We equip dental and small surgical practices, and they want to sterilise their own instruments on a worktop, without plumbing. We need a tabletop class B steam autoclave, in the middle of the price range, about 2,000 a year.

1. Cycles: wrapped, hollow and porous goods at 121 and 134 °C, type B to EN 13060, dry at the end.
2. Load: a chamber of at least 18 L. Pouches up to 160 × 340 mm lie in three layers, 4 kg in all, and staff lift out one hot layer at a time.
3. Size with the door shut, over everything that stands out except cords and hoses: at most 560 mm wide, 460 mm high and 850 mm deep. Mass empty: at most 65 kg, so that two people can place it.
4. Supply: an ordinary 230 V, 10 A socket, through our standard lead with a C13 connector.
5. Door: opens at least 90°. One hand shuts and locks it, with no more than 2 N m. Staff change its seal without tools.
6. Safety: the door can't be unlocked during a cycle, nor above 0.2 bar even with the power off. In a power cut the pressure must fall by itself.
7. Water: filled by hand from above. Ten cycles on one filling, and ten before the used water must be drained. Spilt water must not reach the electrics.
8. It must accept what practices already have:
   - drain hoses of 6 mm bore with quick-coupling plugs, at the front
   - a validation probe with a G1/4 male thread, into the chamber
   - 57 mm paper rolls and USB type A sticks, for cycle records
   - 0.22 µm air filter capsules with an 8 mm stem

---

**Vacuum sets the wall, steam sets the door**

Steam at 134 °C stands at about 2.0 bar above atmosphere, and the control band takes it to 2.3. I put the relief valve at 2.6 bar and design for 2.8. A class B cycle also draws the air out first, so the chamber sees about -0.9 bar.

Pouches of 340 mm ask for trays about 390 long. A bore of 247 mm and a depth of 470 mm give about 22 L. With a 2 mm wall of 304 stainless, pressure makes a hoop stress of only 0.28 × 124.5 / 2 = 17 MPa. Vacuum is the harder case: a long tube of this size buckles at 2E/(1-ν²) × (t/D)³, about 2.2 bar. At 1.5 mm that falls to 0.9 bar, which leaves no margin unless I count on the ends. So 2 mm stays.

The door seals at about 260 mm diameter, so it is pushed out by π/4 × 260² × 0.28 = 15 kN. Everything in the door follows from that.

**Where the rest goes**

The drawn chamber lies 60 mm left of centre. An aluminium partition to its right keeps board, 24 V supply and heater relays away from the heat, with the waste tank low down and the clean tank on a shelf at the top. The alternative is a narrow cabinet with tanks and electrics behind the vessel. Pump, condenser and rear fittings already bring the depth to 763 mm, and a tank 146 mm thick would make it 909, past the limit of 850.

The clean tank's rim comes up through the top cover under a lift-off lid. A rubber apron under the cover wipes the tank, and a drip pan below catches leaks and drains through the base.

**A door that one hand can shut**

A bayonet ring would spread the thrust well, but it needs two machined rings of nearly 300 mm. I choose a cross-beam with a hinge pin 158 mm left of the axis and one sliding bolt that bears about 178 mm right of it. The pin takes 7.9 kN and the bolt 7.1. The beam is two S355 bars, each 10 × 46 mm. At the middle the stress is 7,900 × 158 / 7,053 = 177 MPa, half of yield; a single bar would be at yield. The 18 mm bolt overhangs its guide by 20 mm to the middle of its bearing: 142,000 / 565 = 251 MPa, easy for 420 stainless hardened to 46 HRC.

Hinge lug and lock seat are bolted to a 25 mm front plate welded round the chamber, so the force closes in the plate and not in thin sheet. The plate also has room for M10 heads sunk 10.5 mm. A 6 mm laminate pad under each holds the front panel off the hot plate.

The seal decides the hand force. A flat ring 8 mm wide, squeezed to 2.8 bar, needs 2π × 135 × 8 × 0.28 = 1.9 kN. The bolt's share is 0.9 kN. On a nose that rises 2 mm in 8, with a 12.5 mm crank, that is about 2.6 N m where the nose ends, before friction, and over the limit. So the gasket has a lip that only bends, by 3 mm, and steam presses it on. I estimate 60 N all round and under 0.5 N m at the knob.

Half a turn drives the bolt 25 mm. The crank ends on dead centre, so the bolt can't push it back. The pressed sealing plate, backed by a 12 mm steel disc, floats on a shoulder screw. Vacuum draws it in 2 mm until the gasket's heel meets the rim. Thrust passes through a G10 washer at 15,000 / 821 = 18 MPa, which keeps heat from the frame. A threaded brass adjuster behind it sets the squeeze.

**Two locks, because power fails**

A solenoid pin drops 3.5 mm into the bolt for the whole cycle. Its contact and a door switch, in series, feed the heater relays and the dosing pump. The second lock needs no power: chamber pressure on a silicone diaphragm pushes a pin into the bolt from behind. The spring gives 3 N at rest and 4 N at full stroke, and the diaphragm's mean area is about 400 mm², so the pin is home at about 0.1 bar.

**Steam in, steam out**

Water on the chamber floor would boil as soon as I draw a vacuum, and would wet the load. A separate aluminium block with three passes makes the steam, and a heating mat keeps the wall hot. Two 500 W cartridges, a 700 W mat and the 108 W supply make 1,808 W, or 7.9 A.

Exhaust goes through a finned condenser, then to the vacuum pump or through a 1.0 mm throttle into the waste tank. The throttle passes about 0.3 g/s. Exhaust and air valves are open at rest, so a power cut vents the chamber.

**Making 2,000 a year**

The chamber is deep-drawn in four draws. A rolled shell saves the tool but puts a long seam in the steam on every machine. Drawing asks for large radii, and ports pierced afterwards. Cabinet sheet is laser-cut or punched and bent, with one bend radius for each thickness and holes clear of the bends. The front plate is plasma-cut, then bored. The door frame is sawn and laser-cut steel, welded, with its bores reamed afterwards so that they line up. Cover, fascia, knob and tanks are injection-moulded, with draft and even walls; slotted screw holes take up the shrinkage of cover and fascia. Gasket and diaphragm are compression-moulded. Felt, film and flat rubber are die-cut.

I buy pumps, valves, heaters, relays, display, printer, fan, sensors and fittings.

**Building it**

1. Weld plate, bosses and cradle to the chamber and test it with water. Add mat, felt, front panel, lug, seat, locks and printer.
2. Fit generator, pumps, valves, condenser and vessel to the base, then the partition with tank and electrics, the waste tank and the back.
3. Lay wires and hoses. Hang the door, and set adjuster and door switch against the thrown bolt. Take the sealing plate off again, fix the stop ring against the thrust block with threadlocker, and refit the plate.
4. Fit fascia, cover and knob, test, and close the cabinet.

**Check against the brief**

- Type B cycles and drying: to be tested, with the condenser's capacity.
- Chamber: met, about 22 L. Trays are 180 × 388 mm inside, on three levels. With 4 kg spread over six runners, each is stressed below 10 MPa. A fork handle lifts out each hot tray.
- Size: met. 503 mm wide over screw heads, 412 high at the tank lid, 763 deep from knob to relief valve ring.
- Mass: met, 56 kg.
- Supply: met, 7.9 A through a C14 inlet.
- Door angle: met, 104°. Locking torque: to be tested. Seal change: met, the gasket springs into its groove.
- Cycle lock and venting: built in, to be tested. Pressure lock: 0.1 bar by calculation, to be tested.
- Water: the clean tank gives 2.6 L above its low-level float, and the waste tank takes 2.1 L between its drain port and its float. At an estimated 0.17 L a cycle that is 15 and 12 cycles; to be tested.
- Spills: to be tested.
- Paper, USB and filter: met, with a 58 mm wide roll bay, a type A socket, and an O-ring in an 8.2 mm bore for the 8 mm stem. Couplings: two sit at the front, but their fit isn't shown. Plug profiles differ between makes, so the buyer must name the practices' plugs before I fix the coupling. Probe port: thread met, reach open. On the chamber itself the thread would lie inside the cabinet, so a side panel would come off first, and a validation cycle would run beside live mains. A straight neck of 135 mm therefore brings the port out through the back panel, high above the condenser. Its hexagon stands out 9 mm, for a second spanner when the plug comes out. That sets the thread 161 mm from the chamber, so it must be checked before release that the practices' probes reach through.
- Middle price: not costed.

The weak spot is the gasket. Wet, I expect it to hold well above 4 bar, but only about 3 with 1 mm less squeeze and the plate off centre, which is thin over 2.8. That is the price of the light knob, and too little where steam could burst out at staff. So a brass stop ring on the adjuster's inner end meets the thrust block, and the adjuster can't be turned looser than it was set. The right squeeze is still open: before release, pressure tests have to find one that holds the vessel's proof pressure of 1.43 × 2.8 = 4.0 bar even with the plate off centre, and it may make the knob heavier. The model shows the ring at 3 mm of squeeze, which isn't proven. I set each door at assembly. Resetting it means taking the cover off. Sheet edges that hands meet are brushed at the bench, which costs labour.

design.py (build123d, millimetres) builds the pieces and their assembly, and ends with product, the parts list, where each made piece names the folder of its shop programs. Its other words: bodies: what moves as one, the first standing still; joins: how the copies of a body hold; joints: a tree, each at 0 in the pose drawn; after: joints that move first; holds_by: the pair that keeps a setting, or hand, or load; loose: taken away before the rest moves; stops: copies that meet at the end of a range; loops: pins that close a linkage; followers: pushed along until they touch; springs: their two ends; order: each copy with the way it comes from, and how far; show: about six seconds of the product at work; comes_out: pulls right out; along: threaded on before the wire is fixed; beside: lies by the product; carries: the load of its use; yearly: how many are made in a year; spec: the ratings, loads, sizes and flows of such a product; harnesses: wires and cables with their ends, holds and runs, cut to length; fills: oil, gas, sand, potting or vacuum in a vessel, not drawn. Part 1 of 4:

FILE: design.py
import math

from build123d import *


# Cabinet
WIDTH, DEPTH, TOP, FLOOR = 495, 605, 405, 20
SKIN, BASE_T, FRAME_T = 1, 1.5, 2
EDGE_BREAK = 0.2  # brushed off the cut edges of sheet that a hand meets
SIDE = WIDTH / 2 - SKIN  # inner face of the side panels
DECK = FLOOR + BASE_T  # what stands inside stands here
SILL, SEAM, RETURN = 53.5, 355, 40  # top of the base's rim; edge of the top cover's skirt; flanges of front and back
SILL_Y, SIDE_TOP, SIDE_FLANGE, INLET_CUT = -3, SEAM - 0.5, RETURN + 5, (27.5, 32)
PILOT = 3.2  # for the 4.2 tapping screws
SIDE_SCREWS = [(y, z) for y in (25, DEPTH - 25) for z in (82, 292)] + [(DEPTH / 2, 30)]
TOP_SCREWS = [(y, 366) for y in (25, DEPTH - 25)]
BACK_SCREWS = [(x, 37) for x in (-180, 180)]
VENT_L, VENT_W, VENT_PITCH = 40, 4, (56, 16)
SIDE_VENTS, SIDE_VENTS_AT = (6, 12), (345, 182)
FEET = [(x, y) for x in (-203, 203) for y in (30, DEPTH - 30)]
DRAIN_X, SWITCH_X, SILL_Z = (-185, 95), 184, 37.5
SILL_SEAL = (2 * SIDE - 12, 4, 2)  # squeezed by a quarter in the lap of front panel and base
FLOOR_RAIL, FLOOR_RAILS_Y = (480, 22, 14), (197, 353)  # under cradle and partition

# Vessel and door are built about the chamber's axis, the door shut
CX, CZ = -60, 227
BORE, CHAMBER_L, CHAMBER_T, RIM_D, RIM_Y, RIM_R = 247, 470, 2, 284, -3, 3
CROWN, KNUCKLE = 400, 20  # dished end
SHELL_R = BORE / 2 + CHAMBER_T
PORT_R, PORT_Y, PORT_D, PORT_L, G14 = 95, RIM_Y + 456, 16, 26, 13.16  # G1/4
PORTS = {"relief": 150, "steam": 180, "test": 105, "probe": 270, "pressure": 300, "lock": 330, "air": 0}  # their uses
DRAIN_Y, CRADLE_Y = 412, 385  # cradle
PLATE_T, PLATE_R, LEGS, LEG_W = 25, 143, (-95, 95), 20  # the front plate takes the door's thrust without twisting the shell
BREAK_T, RIM_SEAL = 6, (RIM_D + 11, RIM_D - 1, 3)  # air and two laminate pads keep the plate's heat from the front panel
PLATE_Y = SKIN + BREAK_T
PLATE_BACK, PLATE_BORE = PLATE_Y + PLATE_T, 2 * SHELL_R + 0.3
CRADLE_FEET = [(x, CRADLE_Y - 14) for x in (-70, 70)]
MAT_T, JACKET_T, JACKET_Y, JACKET_GAP = 1.5, 10, (PLATE_BACK, CRADLE_Y), 12
MAT_Y, REAR_JACKET_Y, STRAPS_Y = (45, 350), (CRADLE_Y + FRAME_T, RIM_Y + CHAMBER_L), (80, 240)
JACKET_R, REAR_JACKET_R = SHELL_R + MAT_T - 0.5, SHELL_R - 0.5
REAR_STRAP_Y, MAT_LEADS_Y, MAT_SENSOR_Y, MAT_SENSOR_ANGLE = 424, 290, (175, 217), 8

HALF, NOSE, KINK, BULGE_Y, BULGE_R = 173, -57, 132, -87, 350  # side profile of door and fascia
WALL, DRAFT = 3, 0.75  # of the mouldings
EDGE_X, EDGE_R, EDGE_GAP = 168, 475, 2.5  # the arc between door and fascia
DOOR_LEFT, LINER_Y = -186, -20
LINER_SCREWS = [(x, z) for x in (-171, 122) for z in (-158, 158)]
SCREW_SLOT = (6, 4.5)  # under the M4 heads that hold a moulding to sheet
WINDOW_Y, SHUT_OFF = -66, 4  # the door cover's window for the hinge lug, and the lean of its edges
OPEN, HINGE_X, HINGE_Y, HINGE_D = 104, -158, -43, 14
LUG_R, LUG_H, LUG_SCREWS = 13, 61.6, (-18, 18)
BAR_T, BAR_Z, BAR_Y, BAR_END = 10, 32, (-67, LINER_Y - SKIN), 158  # cross-beam
STAY, STAYS_X = (20, 6, 200), (-66, 66)  # carry the liner
STAY_HOLES = (-88, 88)
STAY_SCREWS = [(x, z) for x in STAYS_X for z in STAY_HOLES]
DISC_D, DISC_T, DISC_BORE, HUB_D = 180, 12, 16, 34  # backs the sealing plate
ADJUSTER_D, ADJUSTER_L, ADJUSTER_BORE, ADJUSTER_FLOOR, ADJUSTER_ROOM, THRUST_T = 36, 36, 10.5, 5, 18, 3  # M36 x 1.5: it sets the gasket's squeeze, up to 2 more
STOP_RING = (42, 5)  # outside, length: it keeps the adjuster from being turned looser than it was set
ADJUSTER_HOLES, BLOCK_W, BLOCK_Y = [(x, 0) for x in (-13, 13)], 50, (-52, -27)  # for a pin spanner; the block that takes the thread
POST_D, POST_AHEAD = 10, 14  # door stop
DISH_D, DISH_T, DISH_TOP, DISH_HUB, DISH_CONE, DISH_LIP = 288, 2, 7, 18, 118, -7
GROOVE_R, GROOVE_Y, SQUEEZE = (131, 139), -16.5, 3
HEEL_GAP, SHOULDER_L = 2, 30  # vacuum draws the plate along its shoulder screw until the gasket's heel lies on the rim
GASKET_SLOT = 2  # between its legs
RIBS, RIB_R, RIB_H, RIB_SPAN = 8, 9, 4, (40, 102)
KNOB_X, KNOB_D, KNOB_Y, WELL_Y, DOME_D, DOME_H, GRIP = 78, 148, -78, -77, 100, 38, 22
KNOB_BORE_L, KNOB_PIN_Z = 31, 24
BOLT_D, BOLT_Y, BOLT_TIP, BOLT_NOSE, BOLT_FLAT = 18, -56, 164.5, (8, 2), 1
THROW, CRANK_D, CRANK_T, SHAFT_D, SHAFT_L, CRANK_PIN = 12.5, 38, 5.5, 12, 48, 6
YOKE_T, YOKE_X, YOKE_SCREWS = 5, (-32, 10), (-12, -25)
YOKE_AT = KNOB_X - THROW
CRANK_Y = BAR_Y[0] + 1 + CRANK_T
BRIDGE_W, BRIDGE_T = 54, 6
BRIDGE_SCREWS = [(x, z) for x in (6, 19) for z in (-BAR_Z - BAR_T / 2, BAR_Z + BAR_T / 2)]  # outboard of the stay's notch in the bars
GUIDE_L, GUIDE_Y = 50, (-72, -40)
WAVE_H, SHIM_T = 0.8, 1  # the shim is picked to leave the wave washer at its working height
SWITCH, SWITCH_HOLES, SWITCH_PIN, SWITCH_PRESS = (27.8, 15.9, 10.3), [(-11.1, 5.15), (11.1, -5.15)], (6.3, 10.75), 1.7  # V3 microswitch: trips at 1.2, ends at 2.2
SWITCH_PLATE_T, SWITCH_SLOTS = 4, [(x, 1.5) for x in (-26.5, -18.5)]  # the switch is set on these
LIMIT_X, LIMIT_Y, LIMIT_Z = BOLT_TIP + 2 * THROW - SWITCH_PRESS + SWITCH_PIN[1], BOLT_Y + SWITCH[2] / 2, -SWITCH_PIN[0]
SEAT_X, SEAT_W, SEAT_H, SEAT_L, SEAT_STEP = 172.5, 32, 74, 72, (15, LIMIT_Y + SWITCH_PLATE_T)
SEAT_SCREWS, SEAT_BORE, SEAT_BORE_L = [(SEAT_X + 12, z) for z in (-28, 28)], 18.2, 16
SEAT_TAPPED = [(LIMIT_X - y, SEAT_STEP[1], LIMIT_Z + x) for x, y in SWITCH_SLOTS]
VESSEL_SCREWS, VESSEL_HEAD = [(HINGE_X, z) for z in LUG_SCREWS] + SEAT_SCREWS, (17.5, 10.5)
DOWEL, DOWEL_IN = (4, 24), 9  # locate lug and seat on the front plate
LUG_DOWELS, SEAT_DOWELS = [(HINGE_X - 8, z) for z in (-26, 26)], [(SEAT_X + 26, z) for z in (-18, 18)]
DOWELS = LUG_DOWELS + SEAT_DOWELS
LUG_PAD, SEAT_PAD = (HINGE_X - 15, HINGE_X + 10, 66), (SEAT_X - 2, SEAT_X + 33, 76)  # left, right, height
LOCK_X, LOCK_PIN, LOCK_PIN_L, PIN_CLEAR, NOTCH, NOTCH_D = 180, 5, 70, 1.5, 4, 8  # pressure lock
LOCK_THREAD, LOCK_NECK, LOCK_D, LOCK_L, CAP_L, CAP_LIP = 22, 14, 46, 26, 17, 29
LOCK_BORE, LOCK_ROOM, RECESS, PISTON_D, PISTON_HEAD, STEM_D, PISTON_Y = 28, 12, (34.4, 1.6), 17, 7, 12, 16
LOCK_Y, LOCK_STROKE, CAP_PCD = PLATE_BACK - LOCK_NECK, PIN_CLEAR + NOTCH, 39
CROWN_Z, WEB, PIP, DISH_FLOOR = LOCK_STROKE / 2, 0.8, 0.25, PISTON_D + 0.5  # the diaphragm is dished by half the stroke
DIAPHRAGM_Y = LOCK_Y + LOCK_L - RECESS[1]
PISTON_L = DIAPHRAGM_Y + CROWN_Z - PISTON_Y
SOLENOID_X, SOLENOID_PIN, SOLENOID_CLEAR, TOP_NOTCH = 179, 5, 1, (7, 3.5)  # locks the bolt for the whole cycle
SOLENOID_STROKE, SOLENOID_HOLES = SOLENOID_CLEAR + TOP_NOTCH[1], [(x, 18) for x in (0, 12)]

# Fascia: heights count from the chamber's axis
PANEL_X, PANEL_W, PANEL_Z, FILM = 188, 107, (-24, 127), 0.3
SCREEN, SCREEN_Z, SCREEN_SUNK = (68, 50), 68, 4.3
KEY, KEY_PITCH, KEY_Z, KEY_BOARD_Y, KEY_BOARD, KEY_BOARD_HOLES = (14, 8), 21, -10, -76, (80, 36), (-34, 34)
HATCH_Z, HATCH_GAP, PAPER_SLOT, PAPER_Z, PIVOT_Z, CATCH_Z, CATCH_Y = (-115, -27), 1, (65, 2), -89, -109, -38, -77
LATCH_OUT, STRIKE_T, STRIKE_PAD, PRINTER_TOP = 2.5, 1.5, (13, 9.5), -29  # push-to-open latch
PRINTER_W, PRINTER_SCREWS = 82, [(x, z) for x in (-32, 32) for z in (-95, -42)]
USB, USB_Z, USB_PLATE, USB_Y, USB_HOLES = (15, 7.5), -145, (49, 16), -49, (-17, 17)
FASCIA_SCREWS = [(x, z) for x in (99, 232) for z in (-155, 155)]

# Tanks
TANK, TANK_AT, TANK_WALL, TANK_DRAFT, TANK_LEG = (146, 276), (140, 290), 2.5, 1.5, 10  # under the lid
TANK_LEGS = [(x, y) for x in (-30, 50) for y in (-110, 110)]
SHELF, CLEAN_H, WASTE_H, WASTE_AT = 288, 111, 92, (169, 290)
SPIGOT_D, SPIGOT_BORE, SPIGOT_Y, FLOAT_D = 6.8, 4, TANK[1] / 2 + 16, 16
SPIGOT, WIDE_SPIGOT = (SPIGOT_D, SPIGOT_BORE), (11.3, 7)  # for hoses of 6 and 10 bore
CLEAN_PORTS = {"spigots": ((25, -1, 9, SPIGOT), (50, -1, 9, SPIGOT)), "level": (-25, 28)}  # x, end, height, size
WASTE_PORTS = {"spigots": ((-50, -1, 9, SPIGOT), (-25, 1, 9, SPIGOT), (40, 1, 80, SPIGOT), (8, 1, 80, WIDE_SPIGOT)), "level": (45, 66)}  # drain, blow-down, pump, vent
LID, LID_SKIRT, LID_WELL, OPENING_X = (153, 283), 3, 6, (55, 215)
APRON, APRON_T, APRON_AT, VENT_AT = (184, 304), 2, (sum(OPENING_X) / 2, TANK_AT[1]), (222, 150)
PAN, PAN_AT, PAN_WALL, PAN_SPIGOT, DRIP_AT = (156, 330), (4, 1), 2, (70, 155, -18), (230, 470)  # catches what the clean tank and its ports lose
RAIL_X, RAIL_TOP, RAIL_DROP = (221, 243), SHELF - FRAME_T, 24  # carries the shelf's free edge from front panel to back panel
RAIL_END, SHELF_SCREWS = (RAIL_X[0] + 9, RAIL_TOP - 13), [(RAIL_X[0] + 9, y) for y in (170, 410)]

# Inside
BULKHEAD_X, BULKHEAD_Y, BULKHEAD_FOOT, BULKHEAD_WAIST = 92, (80, 525), (150, 430), 132
BULKHEAD_SCREWS = [(BULKHEAD_X - 15, y) for y in (175, 405)]
BOARD, BOARD_T, BOARD_AT, STANDOFF = (140, 100), 1.6, (155, 215), 10
BOARD_HOLES = [(x, y) for x in (-65, 65) for y in (-45, 45)]
SUPPLY_AT, SUPPLY_HOLES = (305, 215), [(x, y) for x in (-52.5, 52.5) for y in (-38.5, 38.5)]
RELAYS_AT, RELAY_HOLES = [(465, 195), (465, 248)], (-23.8, 23.8)
GROMMET_AT, CLINCH_HOLE = (122, 148), 5.4
WALL_EARTHS, BACK_EARTH, BASE_EARTH, CRADLE_EARTH, BOILER_EARTH = [(512, 222), (512, 195)], (160, 235), (20, 425), (65, -160), (26, 45)
RELIEF_NECK, PROBE_NECK, FEED_VALVE_L = 100, 135, 30
BOILER, BOILER_AT, BOILER_LEG, HEATER_X, HEATER = (70, 120, 60), (-197, 380), 10, (-20, 20), (16, 100)
POCKET = HEATER[1] - 5  # the heaters' cold ends stand out
BOILER_LEGS = [(x, y) for x in (-18, 18) for y in (-45, 45)]
PASS_D, PASS_PITCH, RISER_Y, PLUG_D, PLUG_L, PLUG_IN = 10.5, 17, 38, 12, 10, 7.5  # three passes, one above the other; M12 x 1.5 plugs
PASS_L, RISER_L = BOILER[1] / 2 + RISER_Y + 3, BOILER[2] / 2 + 3
BOILER_Z, CUTOUT_HOLES, SENSOR_AT, HEATER_SCREW_Y = DECK + BOILER_LEG + BOILER[2] / 2, (-12, 12), (-13, -22), -40
PIPE_D, PIPE_T, PIPE_R, PIPE_Y, UNION_L, UNION_IN = 6, 0.8, 15, 527, 20, 10
COOLER_AT, COOLER_W, COOLER_Z, COOLER_Y, TUBE_PITCH, TUBE_OUT = (-20, 586), 136, 80, (-19.5, 14), 30, 30
FINS, FIN_T, FIN_PITCH, FIN, FIN_HOLE = 54, 0.3, 2.3, (24, 120), 5.95
COOLER_SCREWS, FAN_HOLES = [(x, -36) for x in (-40, 40)], [(x, y) for x in (-52.5, 52.5) for y in (-52.5, 52.5)]
PUMP_AT, PUMP_MOUNTS, MOUNT_H = (170, 552), [(x, y) for x in (-52, 52) for y in (-41, 41)], 15
DOSER_AT, UNIT_SPOTS, EAR_T = (-40, 110), [(0, y) for y in (-25, 25)], 2
EXHAUST_AT, CHANGEOVER_AT, AIR_VALVE_AT, FILTER_AT, INLET_AT = (-130, 470), (-50, 508), (-10, 305), (140, 350), (200, 235)

# Rack
RACK_AT, HOOP, HOOP_R, ROD, RACK_L, HOOPS_Y = (-400, 260), (190, 160), 10, 4, 400, (10, 392)
RUNNER, LEVELS, TRAY, TRAY_HOLE, TRAY_PITCH, TRAY_HOLES = 14, (22, 66, 110), (182, 390, 18), 8, 18, (9, 20)
HANDLE_T, FORK, PRONG, HANDLE_GRIP, HOOK = 3, (146, 100), 16, (36, 150), (60, 9, 14)  # the hook's width, place and reach

LOW = (Align.CENTER, Align.CENTER, Align.MIN)
CUT = Mode.SUBTRACT
X, Y, Z = Vector(1, 0, 0), Vector(0, 1, 0), Vector(0, 0, 1)


def on(at, z, x=None):
    """The place at a point, with its z axis along z."""
    return Plane(at, x_dir=x, z_dir=z).location


def front_plane(y):
    """Sketch x and y are x and z; it extrudes toward the viewer."""
    return Plane.XZ.offset(-y)


def outline(*corners):
    """A face through corners (x, y) and rounded corners (x, y, radius)."""
    with BuildSketch(mode=Mode.PRIVATE) as shape:
        with BuildLine():
            Polyline(*[c[:2] for c in corners], close=True)
        make_face()
        for x, y, radius in (c for c in corners if len(c) > 2):
            fillet(shape.vertices().sort_by_distance((x, y))[0], radius)
    return shape.sketch


def skins(t, *corners, radius=None):
    """The two faces of bent sheet that lies left of the corners, as rounded corners."""
    ways = [(Vector(b) - Vector(a)).normalized() for a, b in zip(corners, corners[1:])]
    right, left = [], []
    for corner, a, b in zip(corners, ways[:1] + ways, ways + ways[-1:]):
        far = Vector(corner) + Z.cross(a + b) * t / (1 + a.dot(b))
        turn, r = a.cross(b).Z, radius or t
        right.append((*corner, r + t * (turn > 0)) if abs(turn) > 1e-6 else corner)
        left.append((far.X, far.Y, r + t * (turn < 0)) if abs(turn) > 1e-6 else (far.X, far.Y))
    return right, left


def bent(t, *corners, radius=None):
    """The section of bent sheet that lies left of the corners."""
    right, left = skins(t, *corners, radius=radius)
    return outline(*right, *left[::-1])


def deburred(sheet, t=SKIN):
    """Sheet with its cut edges broken; the holes of screws and studs stay square."""
    skin = {e for face in sheet.faces() if 2 * face.area > t * face.outer_wire().length for e in face.edges()}
    cut = {e for face in sheet.faces() if 2 * face.area < t * face.outer_wire().length for e in face.edges()}
    return chamfer([e for e in sheet.edges() if e in skin and e in cut and not (e.is_closed and e.radius < 3.5)], EDGE_BREAK)


def prism(section, axis, start, end, mode=Mode.ADD):
    """Extrudes a section along an axis; its x and y are the other two axes, in their order."""
    plane, way = {"X": (Plane.YZ.offset(start), X), "Y": (front_plane(start), Y), "Z": (Plane.XY.offset(start), Z)}[axis]
    extrude(plane * section, end - start, dir=way, mode=mode)


def turned(*corners, mode=Mode.ADD):
    """Revolves corners (radius, z) about z."""
    revolve(Plane.XZ * outline(*corners), Axis.Z, mode=mode)


def block(xs, ys, zs, mode=Mode.ADD):
    with Locations((min(xs), min(ys), min(zs))):
        Box(*(abs(b - a) for a, b in (xs, ys, zs)), align=Align.MIN, mode=mode)


def rods(d, length, way, places, mode=Mode.ADD):
    with Locations(*[on(p, way) for p in places]):
        Cylinder(d / 2, length, align=LOW, mode=mode)


def holes(d, depth, way, places):
    rods(d, depth, way, places, CUT)


def drilled(d, depth, way, places, thread=None):
    """Blind holes that end in the drill's point; thread: its diameter and depth."""
    holes(d, depth, way, places)
    with Locations(*[on(Vector(p) + way * depth, way) for p in places]):
        Cone(d / 2, 0, 0.3 * d, align=LOW, mode=CUT)
    if thread:
        holes(*thread, way, places)


def bosses(d, length, way, places):
    """Moulded bosses, d across at their free end, that widen along way."""
    with Locations(*[on(p, way) for p in places]):
        Cone(d / 2, d / 2 + length * math.tan(math.radians(0.6)), length, align=LOW)


def cored(d, seat, length, way, places):
    """Moulded holes: a straight seat, then a taper."""
    holes(d, seat, way, places)
    with Locations(*[on(Vector(p) + way * seat, way) for p in places]):
        Cone(d / 2, d / 2 - (length - seat) * math.tan(math.radians(0.55)), length - seat, align=LOW, mode=CUT)


def hexagon(across, start, end):
    with BuildSketch(mode=Mode.PRIVATE) as shape:
        RegularPolygon(across / 2, 6, major_radius=False)
    prism(shape.sketch, "Z", start, end)


def wire(d, wall, radius, *points):
    """Round rod or tube, bent at the points."""
    with BuildPart() as bar:
        with BuildLine() as path:
            FilletPolyline(*points, radius=radius)
        with BuildSketch(Plane(points[0], z_dir=Vector(points[1]) - Vector(points[0]))):
            Circle(d / 2)
            if wall:
                Circle(d / 2 - wall, mode=CUT)
        sweep(path=path.wire())
    return bar.part


def polar(radius, angle):
    return radius * math.cos(math.radians(angle)), radius * math.sin(math.radians(angle))


def port(name, y=PORT_Y + PORT_L):
    x, z = polar(PORT_R, PORTS[name])
    return Vector(x, y, z)


def bulge(z):
    """The y of the bulged front at a height from the chamber's axis."""
    return BULGE_Y + BULGE_R - math.sqrt(BULGE_R**2 - z**2)


def vents(at, count):
    with BuildSketch(mode=Mode.PRIVATE) as slots:
        with Locations(at), GridLocations(*VENT_PITCH, *count):
            SlotOverall(VENT_L, VENT_W)
    return slots.sketch


def shrink_slots(spots):
    """Slots for the screws of a moulding; they point to its middle, the way it shrinks."""
    middle = sum(map(Vector, spots), Vector()) / len(spots)
    with BuildSketch(mode=Mode.PRIVATE) as slots:
        with Locations(*[on(spot, Z, middle - Vector(spot)) for spot in spots]):
            SlotOverall(*SCREW_SLOT)
    return slots.sketch


# Cabinet

def standing(at, spots):
    """Where the spots of a unit that stands at a place lie."""
    return [tuple(Vector(at) + Vector(s))[:2] for s in spots]


DECK_M4 = BULKHEAD_SCREWS + standing((CX, 0), CRADLE_FEET)
DECK_STUDS = [p for at in (DOSER_AT, EXHAUST_AT, CHANGEOVER_AT) for p in standing(at, UNIT_SPOTS)] + standing(PUMP_AT, PUMP_MOUNTS)  # what wears comes off from above
BACK_STUDS = standing(AIR_VALVE_AT, UNIT_SPOTS)
DECK_TIES = {"h1": (55, 400, Y), "h2": (-10, 335, X), "h3": (-105, 325, X), "s1": (20, 215, X), "s2": (-40, 235, X), "d1": (10, 170, X), "v1": (5, 470, X), "drain": (-70, 72, X)}
DECK_M6 = [(CX + x, PLATE_Y + PLATE_T / 2) for x in LEGS]


def make_base():
    half = SIDE - 2 * BASE_T - 0.3  # front and back flanges end clear of the side bends
    with BuildPart() as base:
        prism(bent(BASE_T, (-SIDE, SILL), (-SIDE, FLOOR), (SIDE, FLOOR), (SIDE, SILL)), "Y", SILL_Y + 3 * BASE_T, DEPTH - SKIN - 3 * BASE_T)
        prism(bent(BASE_T, (SILL_Y, SILL), (SILL_Y, FLOOR), (DEPTH - SKIN, FLOOR), (DEPTH - SKIN, SILL)), "X", -half, half)
        holes(8.5, BASE_T, Z, [(*p, FLOOR) for p in FEET])
        holes(6.6, BASE_T, Z, [(*p, FLOOR) for p in DECK_M6])
        holes(4.5, BASE_T, Z, [(*p, FLOOR) for p in DECK_M4 + standing(BOILER_AT, BOILER_LEGS) + standing(WASTE_AT, TANK_LEGS) + standing(COOLER_AT, COOLER_SCREWS)])
        with Locations(*[on(Vector(x, y, FLOOR) + Z.cross(along) * s, Z, along) for x, y, along in DECK_TIES.values() for s in (-3.5, 3.5)]):
            Box(6, 3, 2 * BASE_T, mode=CUT)  # bars for cable ties
        holes(4, BASE_T, Z, [(*p, FLOOR) for p in [BASE_EARTH, *DECK_STUDS]])
        holes(12, BASE_T, Z, [(*DRIP_AT, FLOOR)])
        holes(14.5, BASE_T, Y, [(x, SILL_Y, SILL_Z) for x in DRAIN_X])
        with Locations((SWITCH_X, SILL_Y, SILL_Z)):
            Box(28.5, 2 * BASE_T, 22, mode=CUT)  # rocker switch, 28.5 x 22
        holes(PILOT, WIDTH, X, [(-WIDTH / 2, *SIDE_SCREWS[-1])])
        holes(PILOT, 5, -Y, [(x, DEPTH, z) for x, z in BACK_SCREWS])
    return base.part


def make_floor_rail():
    length, w, h = FLOOR_RAIL
    with BuildPart() as rail:
        prism(bent(BASE_T, (-w / 2, h), (-w / 2, 0), (w / 2, 0), (w / 2, h)), "X", -length / 2, length / 2)
    return rail.part


def make_sill_seal():
    with BuildPart() as strip:
        Box(*SILL_SEAL, align=LOW)
    return strip.part


def end_flanges():
    """The pilot holes in the flanges of front and back."""
    holes(PILOT, WIDTH, X, [(-WIDTH / 2, y, z) for y, z in SIDE_SCREWS[:-1] + TOP_SCREWS])


def make_front_panel():
    with BuildPart() as panel:
        prism(bent(SKIN, (-SIDE, RETURN), (-SIDE, 0), (SIDE, 0), (SIDE, RETURN)), "Z", SILL + 1, TOP - 2 * SKIN)
        block((6 - SIDE, SIDE - 6), (0, SKIN), (SILL - SILL_SEAL[1], SILL + 1))
        end_flanges()
        holes(RIM_D + 1, SKIN, Y, [(CX, 0, CZ)])
        holes(11, SKIN, Y, [(CX + x, 0, CZ + z) for x, z in VESSEL_SCREWS])
        holes(12, SKIN, Y, [(CX + LOCK_X, 0, CZ)])
        holes(4.5, SKIN, Y, [(x, 0, z) for x, z in [RAIL_END, *standing((CX, CZ), DOWELS)]])
        holes(4.5, SKIN, Y, [(x, 0, CZ + z) for x, z in standing((PANEL_X, 0), PRINTER_SCREWS)])
        prism(shrink_slots(standing((0, CZ), FASCIA_SCREWS)), "Y", 0, SKIN, CUT)
        with BuildSketch(Plane.XZ):  # windows for the fascia's plugs
            with Locations((PANEL_X - 4, CZ + 45)):
                RectangleRounded(68, 140, 8)
            with Locations((PANEL_X - 4, CZ + USB_Z + 5)):
                RectangleRounded(64, 44, 8)
        extrude(amount=-SKIN, mode=CUT)
    return panel.part


BACK_VENTS = [((COOLER_AT[0], 120), (3, 7)), ((-150, 340), (2, 5))]


def make_back_panel():
    with BuildPart() as panel:
        prism(bent(SKIN, (SIDE, DEPTH - RETURN), (SIDE, DEPTH), (-SIDE, DEPTH), (-SIDE, DEPTH - RETURN)), "Z", SILL + 1, TOP - 2 * SKIN)
        block((6 - SIDE, SIDE - 6), (DEPTH - SKIN, DEPTH), (FLOOR + 3, SILL + 1))
        end_flanges()
        holes(4.5, SKIN, -Y, [(x, DEPTH, z) for x, z in [*BACK_SCREWS, RAIL_END]])
        holes(14.5, SKIN, -Y, [(FILTER_AT[0], DEPTH, FILTER_AT[1])])
        holes(16.5, SKIN, -Y, [(VENT_AT[0], DEPTH, VENT_AT[1])])
        holes(4, SKIN, -Y, [(x, DEPTH, z) for x, z in [BACK_EARTH, *BACK_STUDS]])
        holes(24, SKIN, -Y, [port(name, DEPTH) + Vector(CX, 0, CZ) for name in ("relief", "test")])  # the relief valve blows outside, and the validation probe goes in there
        with Locations((INLET_AT[0], DEPTH, INLET_AT[1])):
            Box(INLET_CUT[0], 2 * SKIN, INLET_CUT[1], mode=CUT)  # IEC C14 inlet with fuse
        for field in BACK_VENTS:
            prism(vents(*field), "Y", DEPTH - SKIN, DEPTH, CUT)
    return panel.part


def make_side_panel():
    """The right one; turned round, it is the left one."""
    high, ends = SIDE_TOP, (SIDE_FLANGE, DEPTH - SIDE_FLANGE)
    with BuildPart() as panel:
        block((0, SKIN), (0, DEPTH), (FLOOR, high))
        block((0, SKIN), (ends[0] - 1.5, ends[1] + 1.5), (high - 3, high), CUT)  # relief
        prism(bent(SKIN, (SKIN, high - 3), (SKIN, high), (-12, high)), "Y", *ends)
        holes(4.5, SKIN, X, [(0, y, z) for y, z in SIDE_SCREWS])
        prism(vents(SIDE_VENTS_AT, SIDE_VENTS), "X", 0, SKIN, CUT)
    return panel.part


def make_top_cover():
    with BuildPart() as cover:
        prism(bent(SKIN, (WIDTH / 2, SEAM), (WIDTH / 2, TOP), (-WIDTH / 2, TOP), (-WIDTH / 2, SEAM)), "Y", 0, DEPTH)
        holes(4.5, WIDTH, X, [(-WIDTH / 2, y, z) for y, z in TOP_SCREWS])
        with BuildSketch(Plane.XY.offset(TOP)):
            with Locations(APRON_AT):
                RectangleRounded(OPENING_X[1] - OPENING_X[0], TANK[1] + 4, 14)
        extrude(amount=-SKIN, mode=CUT)
    return cover.part


RELAY_SCREWS = [p for at in RELAYS_AT for p in standing(at, [(y, 0) for y in RELAY_HOLES])]
BULKHEAD_TIES = {"m1": (180, 141), "m2": (290, 141), "m3": (390, 141), "m4": (480, 141), "l1": (250, 157), "l2": (345, 157), "l3": (450, 157),
                 "u1": (265, 273), "u2": (350, 273), "u3": (505, 273), "lock": (232, 198)}


def make_partition():
    inner = BULKHEAD_X - FRAME_T
    with BuildPart() as wall:
        block((inner, BULKHEAD_X), BULKHEAD_Y, (BULKHEAD_WAIST, SHELF - 3 * FRAME_T))
        prism(bent(FRAME_T, (inner - 24, DECK), (BULKHEAD_X, DECK), (BULKHEAD_X, SHELF - FRAME_T), (RAIL_X[1] - 3, SHELF - FRAME_T)), "Y", *BULKHEAD_FOOT)
        holes(CLINCH_HOLE, FRAME_T, Z, [(*p, DECK) for p in BULKHEAD_SCREWS])
        holes(4.5, FRAME_T, -Z, [(*p, SHELF) for p in standing(TANK_AT, TANK_LEGS) + SHELF_SCREWS])
        holes(4.2, FRAME_T, X, [(inner, *p) for p in standing(BOARD_AT, BOARD_HOLES)])
        holes(3.4, FRAME_T, X, [(inner, *p) for p in standing(SUPPLY_AT, SUPPLY_HOLES)])
        holes(CLINCH_HOLE, FRAME_T, X, [(inner, *p) for p in RELAY_SCREWS])
        holes(4, FRAME_T, X, [(inner, *p) for p in WALL_EARTHS])
        holes(16, FRAME_T, X, [(inner, *GROMMET_AT)])
        with Locations(*[(inner, y, z + s) for y, z in BULKHEAD_TIES.values() for s in (-3.5, 3.5)]):
            Box(2 * FRAME_T, 6, 3, mode=CUT)  # bars for cable ties
    return wall.part


def make_shelf_rail():
    (left, right), low, front, back = RAIL_X, RAIL_TOP - RAIL_DROP, SKIN, DEPTH - SKIN
    with BuildPart() as rail:
        prism(bent(BASE_T, (right, low), (right, RAIL_TOP), (left, RAIL_TOP)), "Y", front + 3 * BASE_T, back - 3 * BASE_T)
        prism(bent(BASE_T, (back, low), (back, RAIL_TOP), (front, RAIL_TOP), (front, low)), "X", left, right - 3 * BASE_T)
        holes(PILOT, DEPTH, Y, [(RAIL_END[0], 0, RAIL_END[1])])
        holes(PILOT, BASE_T, -Z, [(*p, RAIL_TOP) for p in SHELF_SCREWS])
    return rail.part


# Vessel

def chamber_end(grow):
    """Half the section of the chamber's room, from within the front plate to its dished end."""
    end = RIM_Y + CHAMBER_L
    with BuildSketch(mode=Mode.PRIVATE) as room:
        with Locations((0, end - CROWN)):
            Circle(CROWN + grow)
        add(outline((0, PLATE_T), (BORE / 2 + grow, PLATE_T), (BORE / 2 + grow, 2 * end), (0, 2 * end)), mode=Mode.INTERSECT)
        fillet(room.vertices().group_by(Axis.X)[-1].sort_by(Axis.Y)[-1], KNUCKLE + grow)
    return room.sketch


RIM = [(RIM_D / 2, PLATE_Y), (RIM_D / 2, RIM_Y), (BORE / 2, RIM_Y), (BORE / 2, PLATE_T)]


def make_chamber():
    with BuildPart() as chamber:
        with BuildSketch():
            add(chamber_end(CHAMBER_T))
            add(chamber_end(0), mode=CUT)
            add(bent(CHAMBER_T, *RIM[::-1], radius=RIM_R))
        revolve(axis=Axis.Y)
        holes(PORT_D + 0.1, 30, Y, [port(name, PORT_Y - 10) for name in PORTS])
        holes(PORT_D + 0.1, 10, -Z, [(0, DRAIN_Y, 5 - BORE / 2)])
    return chamber.part


BOSS_OUTSIDE = [(PORT_D / 2, -PORT_L), (PORT_D / 2, 9 - PORT_L), (10, 9 - PORT_L), (10, -0.5), (9.5, 0)]


def make_port_boss():
    with BuildPart() as boss:
        turned((0, -PORT_L), *BOSS_OUTSIDE, (0, 0))
        drilled(11.8, 14, -Z, [(0, 0, 0)], (G14, 11))  # G1/4
        holes(9, PORT_L, -Z, [(0, 0, 0)])
    return boss.part


def make_front_plate():
    low, left, right = DECK - CZ, HINGE_X - 17, SEAT_X + SEAT_W
    upper = [(right, SEAT_H / 2 + 2, 10), (42, PLATE_R, 80), (-55, PLATE_R, 80), (left, 34, 10)]
    with BuildPart() as plate:
        with BuildSketch(front_plane(PLATE_Y)) as shape:
            add(outline(*upper, *[(x, -z, r) for x, z, r in upper[::-1]]))
            with Locations(*[(x, low / 2) for x in LEGS]):
                Rectangle(LEG_W, -low)
            fillet([v for v in shape.vertices() if v.Y > low + 1 and any(math.isclose(abs(v.X - x), LEG_W / 2) for x in LEGS)], 3)
        extrude(amount=-PLATE_T)
        holes(PLATE_BORE, PLATE_T, Y, [(0, PLATE_Y, 0)])
        holes(11, PLATE_T, Y, [(x, PLATE_Y, z) for x, z in VESSEL_SCREWS])
        holes(*VESSEL_HEAD, -Y, [(x, PLATE_BACK, z) for x, z in VESSEL_SCREWS])
        holes(DOWEL[0] - 0.02, PLATE_T, Y, [(x, PLATE_Y, z) for x, z in DOWELS])
        holes(LOCK_THREAD, PLATE_T, Y, [(LOCK_X, PLATE_Y, 0)])  # M22 x 1.5
        drilled(5, 16, Z, [(x, PLATE_Y + PLATE_T / 2, low) for x in LEGS], (6, 13))
    return plate.part


def pad_holes(left, right):
    return [(d, (x, SKIN, z)) for d, spots in ((10.5, VESSEL_SCREWS), (4.5, DOWELS), (9.5, [(LOCK_X, 0)])) for x, z in spots if left < x < right]


def heat_break(left, right, height):
    with BuildPart() as pad:
        block((left, right), (SKIN, PLATE_Y), (-height / 2, height / 2))
        for d, at in pad_holes(left, right):
            holes(d, BREAK_T, Y, [at])
    return pad.part


def make_lug_pad():
    return heat_break(*LUG_PAD)


def make_seat_pad():
    return heat_break(*SEAT_PAD)


def make_rim_seal():
    return make_sleeve(*RIM_SEAL)


def make_cradle():
    low = DECK - CZ
    with BuildPart() as cradle:
        prism(bent(FRAME_T, (CRADLE_Y - 26, low), (CRADLE_Y + FRAME_T, low), (CRADLE_Y + FRAME_T, -97)), "X", -88, 88)
        holes(2 * SHELL_R, FRAME_T, Y, [(0, CRADLE_Y, 0)])
        holes(CLINCH_HOLE, FRAME_T, Z, [(*p, low) for p in CRADLE_FEET])
        holes(4, FRAME_T, Y, [(CRADLE_EARTH[0], CRADLE_Y, CRADLE_EARTH[1])])
    return cradle.part


def wrap(inner, t, ys, gap, mode=Mode.ADD):
    """A layer round the chamber, open along its underside."""
    revolve(Plane.ZY.rotated((0, 180 + gap / 2, 0)) * outline((inner, ys[0]), (inner + t, ys[0]), (inner + t, ys[1]), (inner, ys[1])), Axis.Y, 360 - gap, mode=mode)


def make_jacket():
    with BuildPart() as jacket:
        wrap(JACKET_R, JACKET_T, JACKET_Y, JACKET_GAP)
        wrap(JACKET_R - 1, JACKET_T + 2, MAT_SENSOR_Y, 360 - MAT_SENSOR_ANGLE, CUT)
    return jacket.part


def make_rear_jacket():
    with BuildPart() as jacket:
        wrap(REAR_JACKET_R, JACKET_T, REAR_JACKET_Y, JACKET_GAP)
    return jacket.part


END_PAD_D, END_PAD_HOLE = 2 * (REAR_JACKET_R + JACKET_T), 19


def make_end_pad():
    with BuildPart() as pad:
        Cylinder(END_PAD_D / 2, JACKET_T, align=LOW)
        holes(END_PAD_HOLE, JACKET_T, Z, [polar(PORT_R, angle) for angle in PORTS.values()])
    return pad.part


def make_hinge_lug():
    with BuildPart() as lug:
        with BuildSketch(Plane.XY.offset(-LUG_H / 2)):
            Circle(LUG_R)
            Rectangle(2 * LUG_R, -HINGE_Y, align=(Align.CENTER, Align.MIN))
            Circle(8, mode=CUT)  # H7 for the bushes
        extrude(amount=LUG_H)
        drilled(8.5, 24, -Y, [(0, -HINGE_Y, z) for z in LUG_SCREWS], (10, 19))
        drilled(DOWEL[0] - 0.2, 11, -Y, [(x - HINGE_X, -HINGE_Y, z) for x, z in LUG_DOWELS], (DOWEL[0] + 0.02, 9))
    return lug.part


def make_lock_seat():
    with BuildPart() as seat:
        block((SEAT_X, SEAT_X + SEAT_W), (-SEAT_L, 0), (-SEAT_H / 2, SEAT_H / 2))
        block((SEAT_X + SEAT_STEP[0], SEAT_X + SEAT_W), (-SEAT_L, SEAT_STEP[1]), (-SEAT_H / 2, SEAT_H / 2), CUT)
        holes(SEAT_BORE, SEAT_BORE_L, X, [(SEAT_X, BOLT_Y, 0)])
        with Locations(on((SEAT_X, BOLT_Y, 0), X)):
            Cone(SEAT_BORE / 2 + 1.5, SEAT_BORE / 2, 1.5, align=LOW, mode=CUT)  # lead-in
        holes(LOCK_PIN + 0.2, -BOLT_Y, -Y, [(LOCK_X, 0, 0)])
        drilled(8.5, 24, -Y, [(x, 0, z) for x, z in SEAT_SCREWS], (10, 19))
        drilled(DOWEL[0] - 0.2, 11, -Y, [(x, 0, z) for x, z in SEAT_DOWELS], (DOWEL[0] + 0.02, 9))
        drilled(2.5, 9, Y, SEAT_TAPPED, (3, 7))
        holes(SOLENOID_PIN + 0.3, SEAT_H / 2, Z, [(SOLENOID_X, BOLT_Y, 0)])
        drilled(2.5, 9, -Z, [(*p, SEAT_H / 2) for p in standing((SOLENOID_X, BOLT_Y), SOLENOID_HOLES)], (3, 7))
    return seat.part


def make_switch_plate():
    with BuildPart() as plate:
        with BuildSketch():
            add(outline((-32, -5, 2), (16, -10, 2), (16, 8.4, 2), (-32, 8.4, 2)))
            with Locations(*SWITCH_HOLES):
                Circle(1.5, mode=CUT)  # M3
            with Locations(*SWITCH_SLOTS):
                SlotCenterToCenter(3, 3.4, rotation=90, mode=CUT)
        extrude(amount=-SWITCH_PLATE_T)
    return plate.part


CAP_SCREWS = [polar(CAP_PCD / 2, angle) for angle in range(0, 360, 90)]


def make_lock_cylinder():
    """Its cone backs the diaphragm under pressure."""
    r, seat = LOCK_THREAD / 2, LOCK_L - RECESS[1]
    with BuildPart() as cylinder:
        turned((0, 0), (r - 1, 0), (r, 1), (r, LOCK_NECK - 2.65), (r - 1.1, LOCK_NECK - 2.65), (r - 1.1, LOCK_NECK), (LOCK_D / 2, LOCK_NECK), (LOCK_D / 2, LOCK_L), (0, LOCK_L))
        holes(STEM_D + 0.5, LOCK_L, Z, [(0, 0, 0)])
        holes(DISH_FLOOR, LOCK_ROOM, -Z, [(0, 0, LOCK_L)])
        turned((0, seat), (LOCK_BORE / 2, seat), (DISH_FLOOR / 2, seat - CROWN_Z), (0, seat - CROWN_Z), mode=CUT)
        holes(*RECESS, Z, [(0, 0, seat)])
        drilled(2.5, 10, -Z, [(*p, LOCK_L) for p in CAP_SCREWS], (3, 9))
    return cylinder.part


CAP_FACE = WEB - RECESS[1]
CAP_FLOOR = CAP_FACE + CROWN_Z + PIP


def make_lock_cap():
    """Its dish backs the diaphragm under vacuum; its lip keeps the bead in."""
    with BuildPart() as cap:
        turned((0, CAP_FLOOR), (DISH_FLOOR / 2, CAP_FLOOR), (LOCK_BORE / 2, CAP_FACE), (CAP_LIP / 2, CAP_FACE), (CAP_LIP / 2, 0), (LOCK_D / 2, 0), (LOCK_D / 2, CAP_L), (0, CAP_L))
        Hole(1)
        holes(11.8, 13.2, -Z, [(0, 0, CAP_L)])
        holes(G14, 11, -Z, [(0, 0, CAP_L)])  # G1/4
        holes(3.4, CAP_L, Z, [(*p, 0) for p in CAP_SCREWS])
    return cap.part


def make_diaphragm():
    """A dish without a fold, which lies in the cap at rest. Its bead is squeezed from 2 to 1.6; four pips let the steam behind its crown."""
    inner, outer, bead = PISTON_D / 2, LOCK_BORE / 2, (CAP_LIP / 2 + 0.1, CAP_LIP / 2 + 2.1)
    with BuildPart() as diaphragm:
        turned((0, CROWN_Z), (inner, CROWN_Z, 1), (outer - 0.2, 0, 1.8), (bead[1], 0), (bead[1], 2), (bead[0], 2), (bead[0], WEB), (outer, WEB, 1), (inner + 0.2, CROWN_Z + WEB, 1.8), (0, CROWN_Z + WEB))
        rods(1.6, WEB + PIP, Z, [(*polar(4, angle), CROWN_Z) for angle in range(0, 360, 90)])
    return diaphragm.part


PIN_IN = PISTON_Y - (BOLT_Y + BOLT_D / 2 + PIN_CLEAR)  # how far the locking pin stands out of the piston


def make_lock_piston():
    r, head = PISTON_D / 2, PISTON_L - PISTON_HEAD
    with BuildPart() as piston:
        turned((0, 0), (STEM_D / 2, 0), (STEM_D / 2, head), (r, head), (r, PISTON_L - 0.6), (r - 0.6, PISTON_L), (0, PISTON_L))
        drilled(LOCK_PIN - 0.2, 9.5, Z, [(0, 0, 0)], (LOCK_PIN - 0.03, LOCK_PIN_L - PIN_IN))
    return piston.part


def make_locking_pin():
    return make_sleeve(LOCK_PIN, 0, LOCK_PIN_L)


LOCK_SPRING, PLATE_SPRING = (8, 0.5, PISTON_Y), (14.5, 1.6, SHOULDER_L - THRUST_T - ADJUSTER_FLOOR)  # outside, wire, fitted length


def make_lock_spring():
    outside, d, length = LOCK_SPRING
    return make_sleeve(outside, outside - 2 * d, length)


def make_plate_spring():
    outside, d, length = PLATE_SPRING
    return make_sleeve(outside, outside - 2 * d, length)


# Door

def front_body(inset, left, right):
    """The solid behind the bulged front, between two sides: each an x, or the centre's x and the radius of the arc between door and fascia."""
    lean = math.tan(math.radians(DRAFT))
    with BuildPart(mode=Mode.PRIVATE) as body:
        with BuildSketch(Plane.YZ) as side:
            with BuildLine():
                ThreePointArc((bulge(KINK), KINK), (BULGE_Y, 0), (bulge(KINK), -KINK))
                Polyline((bulge(KINK), -KINK), (NOSE, -HALF - NOSE * lean), (20, -HALF - 20 * lean), (20, HALF + 20 * lean), (NOSE, HALF + NOSE * lean), (bulge(KINK), KINK))
            make_face()
            corners = side.vertices().group_by(Axis.X)
            fillet(corners[0], 30)
            fillet([v for v in side.vertices() if abs(v.X - NOSE) < 0.01], 10)
            if inset:
                offset(amount=-inset)
        extrude(amount=400, both=True)
        for edge, way in ((left, 1), (right, -1)):
            if isinstance(edge, tuple):
                x, radius = edge[0], edge[1] + way * inset
                with Locations(on((x, 0, 0), -Y)):
                    Cone(radius, radius + way * 100 * lean, 100, align=LOW, mode=CUT if way > 0 else Mode.INTERSECT)
            else:
                x = edge + way * inset
                prism(outline((x, 0), (x + way * 100 * lean, -100), (x + way * 380, -100), (x + way * 380, 0)), "Z", -200, 200, Mode.INTERSECT)
        middle = body.part.center().X
        sides = [f for f in body.faces() if abs(f.normal_at().X) > 0.9]
        fillet([e for f in sides for e in f.edges() if e.center().Y < NOSE + 8 and e.bounding_box().max.Y < -40], WALL + 1 - inset)
    return body.part


def door_body(inset):
    """The door cover's outside, or a body so far inside it, with the knob's well."""
    with BuildPart(mode=Mode.PRIVATE) as body:
        add(front_body(inset, DOOR_LEFT, (EDGE_X - EDGE_R, EDGE_R - EDGE_GAP)))
        with Locations(on((KNOB_X, WELL_Y + inset, 0), -Y)):
            Cone(KNOB_D / 2 + 1 + inset, KNOB_D / 2 + 2 + inset, 20, align=LOW, mode=CUT)
    return body.part


COVER_Y = LINER_Y - SKIN


def lug_window():
    top = BAR_Z + 1
    mouth = top + (COVER_Y - WINDOW_Y) * math.tan(math.radians(SHUT_OFF))
    return outline((COVER_Y, -mouth), (COVER_Y, mouth), (WINDOW_Y, top, 2), (WINDOW_Y, -top, 2))


def make_door_cover():
    with BuildPart() as cover:
        add(door_body(0))
        add(door_body(WALL), mode=CUT)
        block((-300, 300), (COVER_Y, 30), (-200, 200), CUT)
        bosses(9, COVER_Y - NOSE, -Y, [(x, COVER_Y, z) for x, z in LINER_SCREWS])
        cored(5, 8, COVER_Y - NOSE - 2, -Y, [(x, COVER_Y, z) for x, z in LINER_SCREWS])
        holes(34, 10, Y, [(KNOB_X, WELL_Y - 2, 0)])
        holes(BOLT_D + 2, 10, X, [(BAR_END, BOLT_Y, 0)])
        prism(lug_window(), "X", DOOR_LEFT - 1, DOOR_LEFT + 5, CUT)
    return cover.part


def make_door_liner():
    with BuildPart() as liner:
        with BuildSketch(front_plane(LINER_Y)) as sheet:
            with Locations((EDGE_X - EDGE_R, 0)):
                Circle(EDGE_R - EDGE_GAP - 1)
            add(outline((DOOR_LEFT + 1, 1 - HALF), (200, 1 - HALF), (200, HALF - 1), (DOOR_LEFT + 1, HALF - 1)), mode=Mode.INTERSECT)
            with Locations((DOOR_LEFT, 0)):
                RectangleRounded(2 * (HINGE_X + LUG_R + 2 - DOOR_LEFT), 2 * BAR_Z + 2, 2, mode=CUT)
            Circle(ADJUSTER_D / 2 + 4, mode=CUT)
            with Locations(*STAY_SCREWS):
                Circle(2.25, mode=CUT)
            add(shrink_slots(LINER_SCREWS), mode=CUT)
        extrude(amount=SKIN)
    return liner.part


DISH = [(0, DISH_TOP), (DISH_HUB, DISH_TOP), (DISH_CONE, DISH_LIP), (GROOVE_R[0], DISH_LIP), (GROOVE_R[0], GROOVE_Y), (GROOVE_R[1], GROOVE_Y), (GROOVE_R[1], DISH_LIP)]


def dish_form(back, radius):
    """What lies behind the sealing plate's wet face, or behind its back."""
    face = skins(DISH_T, (radius, DISH_LIP), *DISH[::-1])[back]
    slope = Vector(DISH_CONE - DISH_HUB, 0, DISH_LIP - DISH_TOP).normalized()
    start, end = (Vector(DISH_HUB, 0, DISH_TOP) + slope * (r - DISH_HUB) - slope.cross(Y) * (RIB_R - RIB_H) for r in RIB_SPAN)
    with BuildPart(mode=Mode.PRIVATE) as form:
        turned(*face, (0, -50), (radius, -50))
        rib = Plane(start, x_dir=slope, z_dir=Y)
        r, length = RIB_R - DISH_T * back, (end - start).length
        with BuildPart(mode=Mode.PRIVATE) as bead:
            with BuildSketch(rib):
                with Locations((length / 2, 0)):
                    SlotCenterToCenter(length, 2 * r)
                split(bisect_by=Plane.XZ, keep=Keep.BOTTOM if rib.y_dir.Z > 0 else Keep.TOP)
            revolve(axis=Axis(start, slope))
        with PolarLocations(0, RIBS):
            add(bead.part)
    return form.part


def make_sealing_plate():
    with BuildPart() as plate:
        add(dish_form(0, DISH_D / 2))
        add(dish_form(1, DISH_D / 2 + 1), mode=CUT)
    return plate.part


DISH_SLOPE = (DISH_TOP - DISH_LIP) / (DISH_CONE - DISH_HUB)
DISC_Y = DISH_TOP - (DISC_D / 2 - DISH_HUB) * DISH_SLOPE - DISH_T * math.hypot(1, DISH_SLOPE)  # the disc's edge bears on the plate's back
THRUST_Y = DISC_Y - DISC_T
ADJUSTER_Y, HUB_L = THRUST_Y - THRUST_T, DISH_TOP - DISH_T - THRUST_Y


def make_centre_boss():
    r = DISC_BORE / 2 + 0.015
    with BuildPart() as boss:
        turned((0, -HUB_L), (HUB_D / 2, -HUB_L), (HUB_D / 2, -DISC_T), (r, -DISC_T), (r, -0.5), (r - 0.5, 0), (0, 0))
        drilled(6.8, 18, -Z, [(0, 0, 0)], (8, 15))
    return boss.part


def make_gasket():
    """Its two legs spring into the groove, and the slot between them takes up the squeeze. The lip leans toward the steam, which presses it on; the heel backs it, and wedges on the groove's outer edge."""
    a, b, middle = GROOVE_R[0] - 0.5, GROOVE_R[1] + 0.5, sum(GROOVE_R) / 2
    lip, heel, slot, leg = RIM_Y + SQUEEZE, RIM_Y - HEEL_GAP, GROOVE_Y + 7, GASKET_SLOT / 2
    with BuildPart() as gasket:
        turned((a, GROOVE_Y, 2.4), (middle - leg, GROOVE_Y, 0.5), (middle - leg, slot, 0.9), (middle + leg, slot, 0.9), (middle + leg, GROOVE_Y, 0.5), (b, GROOVE_Y, 2.4),
               (b, heel, 1), (middle + 1, heel, 1), (a + 0.3, lip, 0.8), (a - 1, lip, 0.3), (a - 1, lip - 0.8, 0.5),
               (middle, heel - 1.5, 0.3), (a, heel - 1.5, 0.6))
    return gasket.part


def make_door_disc():
    return make_sleeve(DISC_D, DISC_BORE, DISC_T)


def make_thrust_washer():
    """Laminate: all the door's thrust passes through it, and little heat."""
    return make_sleeve(ADJUSTER_D, ADJUSTER_BORE, THRUST_T)


def make_adjuster():
    r = ADJUSTER_D / 2
    with BuildPart() as screw:
        turned((0, 0), (r - 1, 0), (r, 1), (r, ADJUSTER_L - 1), (r - 1, ADJUSTER_L), (0, ADJUSTER_L))
        Hole(ADJUSTER_BORE / 2)
        holes(ADJUSTER_ROOM, ADJUSTER_L, Z, [(0, 0, ADJUSTER_FLOOR)])
        drilled(4, 6, -Z, [(*p, ADJUSTER_L) for p in ADJUSTER_HOLES])
    return screw.part

BLOCK_SCREW = Vector(-BLOCK_W / 2, sum(BLOCK_Y) / 2, 0)


def make_stop_ring():
    """It meets the thrust block's back; its notches take a forked key."""
    d, length = STOP_RING
    with BuildPart() as ring:
        Cylinder(d / 2, length, align=LOW)
        Hole(ADJUSTER_D / 2)
        block((-d / 2, d / 2), (-2, 2), (0, 1.5), CUT)
    return ring.part


def make_thrust_block():
    with BuildPart() as nut:
        block((-BLOCK_W / 2, BLOCK_W / 2), BLOCK_Y, (-BAR_Z, BAR_Z))
        holes(ADJUSTER_D, BLOCK_Y[1] - BLOCK_Y[0], Y, [(0, BLOCK_Y[0], 0)])
        holes(5, BLOCK_W / 2, X, [BLOCK_SCREW])
    return nut.part


def make_liner_stay():
    w, t, length = STAY
    with BuildPart() as stay:
        block((-w / 2, w / 2), (-t, 0), (-length / 2, length / 2))
        holes(4, t, -Y, [(0, 0, z) for z in STAY_HOLES])
    return stay.part


POST_AT = Vector(HINGE_X, HINGE_Y) + Vector(-LUG_R - POST_D / 2, POST_AHEAD).rotate(Axis.Z, OPEN)


def make_beam_bar():
    (front, back), tail = BAR_Y, HINGE_X - 20
    with BuildPart() as bar:
        prism(outline((tail, back, 10), (tail, front - 7, 10), (HINGE_X + 20, front - 7, 10), (HINGE_X + 40, front, 10), (BAR_END, front, 3), (BAR_END, back, 3)), "Z", -BAR_T / 2, BAR_T / 2)
        with Locations(*[(x, back, 0) for x in STAYS_X]):
            Box(STAY[0] + 0.4, 2 * STAY[1], BAR_T, mode=CUT)
        holes(HINGE_D, BAR_T, Z, [(HINGE_X, HINGE_Y, -BAR_T / 2)])
        holes(POST_D + 0.3, BAR_T, Z, [POST_AT - Z * BAR_T / 2])
        drilled(4.2, 16, Y, [(KNOB_X + x, front, 0) for x, z in BRIDGE_SCREWS if z > 0], (5, 13))
    return bar.part


def make_bolt_guide():
    with BuildPart() as guide:
        block((BAR_END - GUIDE_L, BAR_END), GUIDE_Y, (-BAR_Z, BAR_Z))
        holes(BOLT_D, GUIDE_L, -X, [(BAR_END, BOLT_Y, 0)])
    return guide.part


def make_stop_post():
    with BuildPart() as post:
        Cylinder(POST_D / 2, 2 * (BAR_Z + BAR_T))
    return post.part


PIN_GROOVE = (13.4, BAR_Z + BAR_T + 0.5, 1.1)  # DIN 471 14 x 1: diameter, start, width
PIN_HALF = BAR_Z + BAR_T + 4.5


def make_hinge_pin():
    r, (d, start, width) = HINGE_D / 2 - 0.025, PIN_GROOVE
    with BuildPart() as pin:
        turned((0, 0), (r, 0), (r, start), (d / 2, start), (d / 2, start + width), (r, start + width), (r, PIN_HALF - 0.8), (r - 0.8, PIN_HALF), (0, PIN_HALF))
        mirror(about=Plane.XY)
    return pin.part


BOLT_L, BOLT_SHOULDER = BOLT_TIP - YOKE_AT - YOKE_X[0], BOLT_TIP - KNOB_X - CRANK_D / 2 - 1
NOTCH_AT, TOP_NOTCH_AT = (BOLT_TIP + 2 * THROW - x for x in (LOCK_X, SOLENOID_X))


def make_bolt():
    """Along z, its tip at the origin; its flat faces -y."""
    r = BOLT_D / 2 - 0.04
    with BuildPart() as bolt:
        turned((0, -BOLT_L), (r, -BOLT_L), (r, -BOLT_NOSE[0]), (r - BOLT_NOSE[1], 0), (0, 0))
        block((-r, r), (-r, BOLT_FLAT), (-BOLT_L, -BOLT_SHOULDER), CUT)
        holes(4, r, Y, [(0, 0, YOKE_AT + x - BOLT_TIP) for x in YOKE_SCREWS])
        holes(NOTCH_D, r, Y, [(0, BOLT_D / 2 - NOTCH, -NOTCH_AT)])  # for the locking pin
        holes(TOP_NOTCH[0], r, -X, [(TOP_NOTCH[1] - BOLT_D / 2, 0, -TOP_NOTCH_AT)])  # for the cycle lock
    return bolt.part


def countersunk(d, t, places):
    """Holes for ISO 10642 screws, from the top of a plate."""
    with Locations(*[(*p, t) for p in places]):
        CounterSinkHole(d * 0.55, d * 1.12, t, 90)


def make_yoke():
    with BuildPart() as yoke:
        with BuildSketch():
            add(outline((YOKE_X[0], -9, 2), (YOKE_X[1], -9, 2), (YOKE_X[1], THROW + 10, 6), (-10, THROW + 10, 6), (-18, 9, 3), (YOKE_X[0], 9, 2)))
            with Locations((0, THROW / 2 + 0.4)):
                SlotCenterToCenter(THROW + 0.5, CRANK_PIN + 0.3, rotation=90, mode=CUT)  # its lower end stops the crank at both dead centres
        extrude(amount=YOKE_T)
        countersunk(4, YOKE_T, [(x, 0) for x in YOKE_SCREWS])
    return yoke.part


CRANK_GROOVE = (11.5, CRANK_T + 1 + BRIDGE_T + WAVE_H + SHIM_T, 1.1)  # DIN 471 12 x 1
CRANK_CROSS = CRANK_Y - KNOB_Y + KNOB_PIN_Z
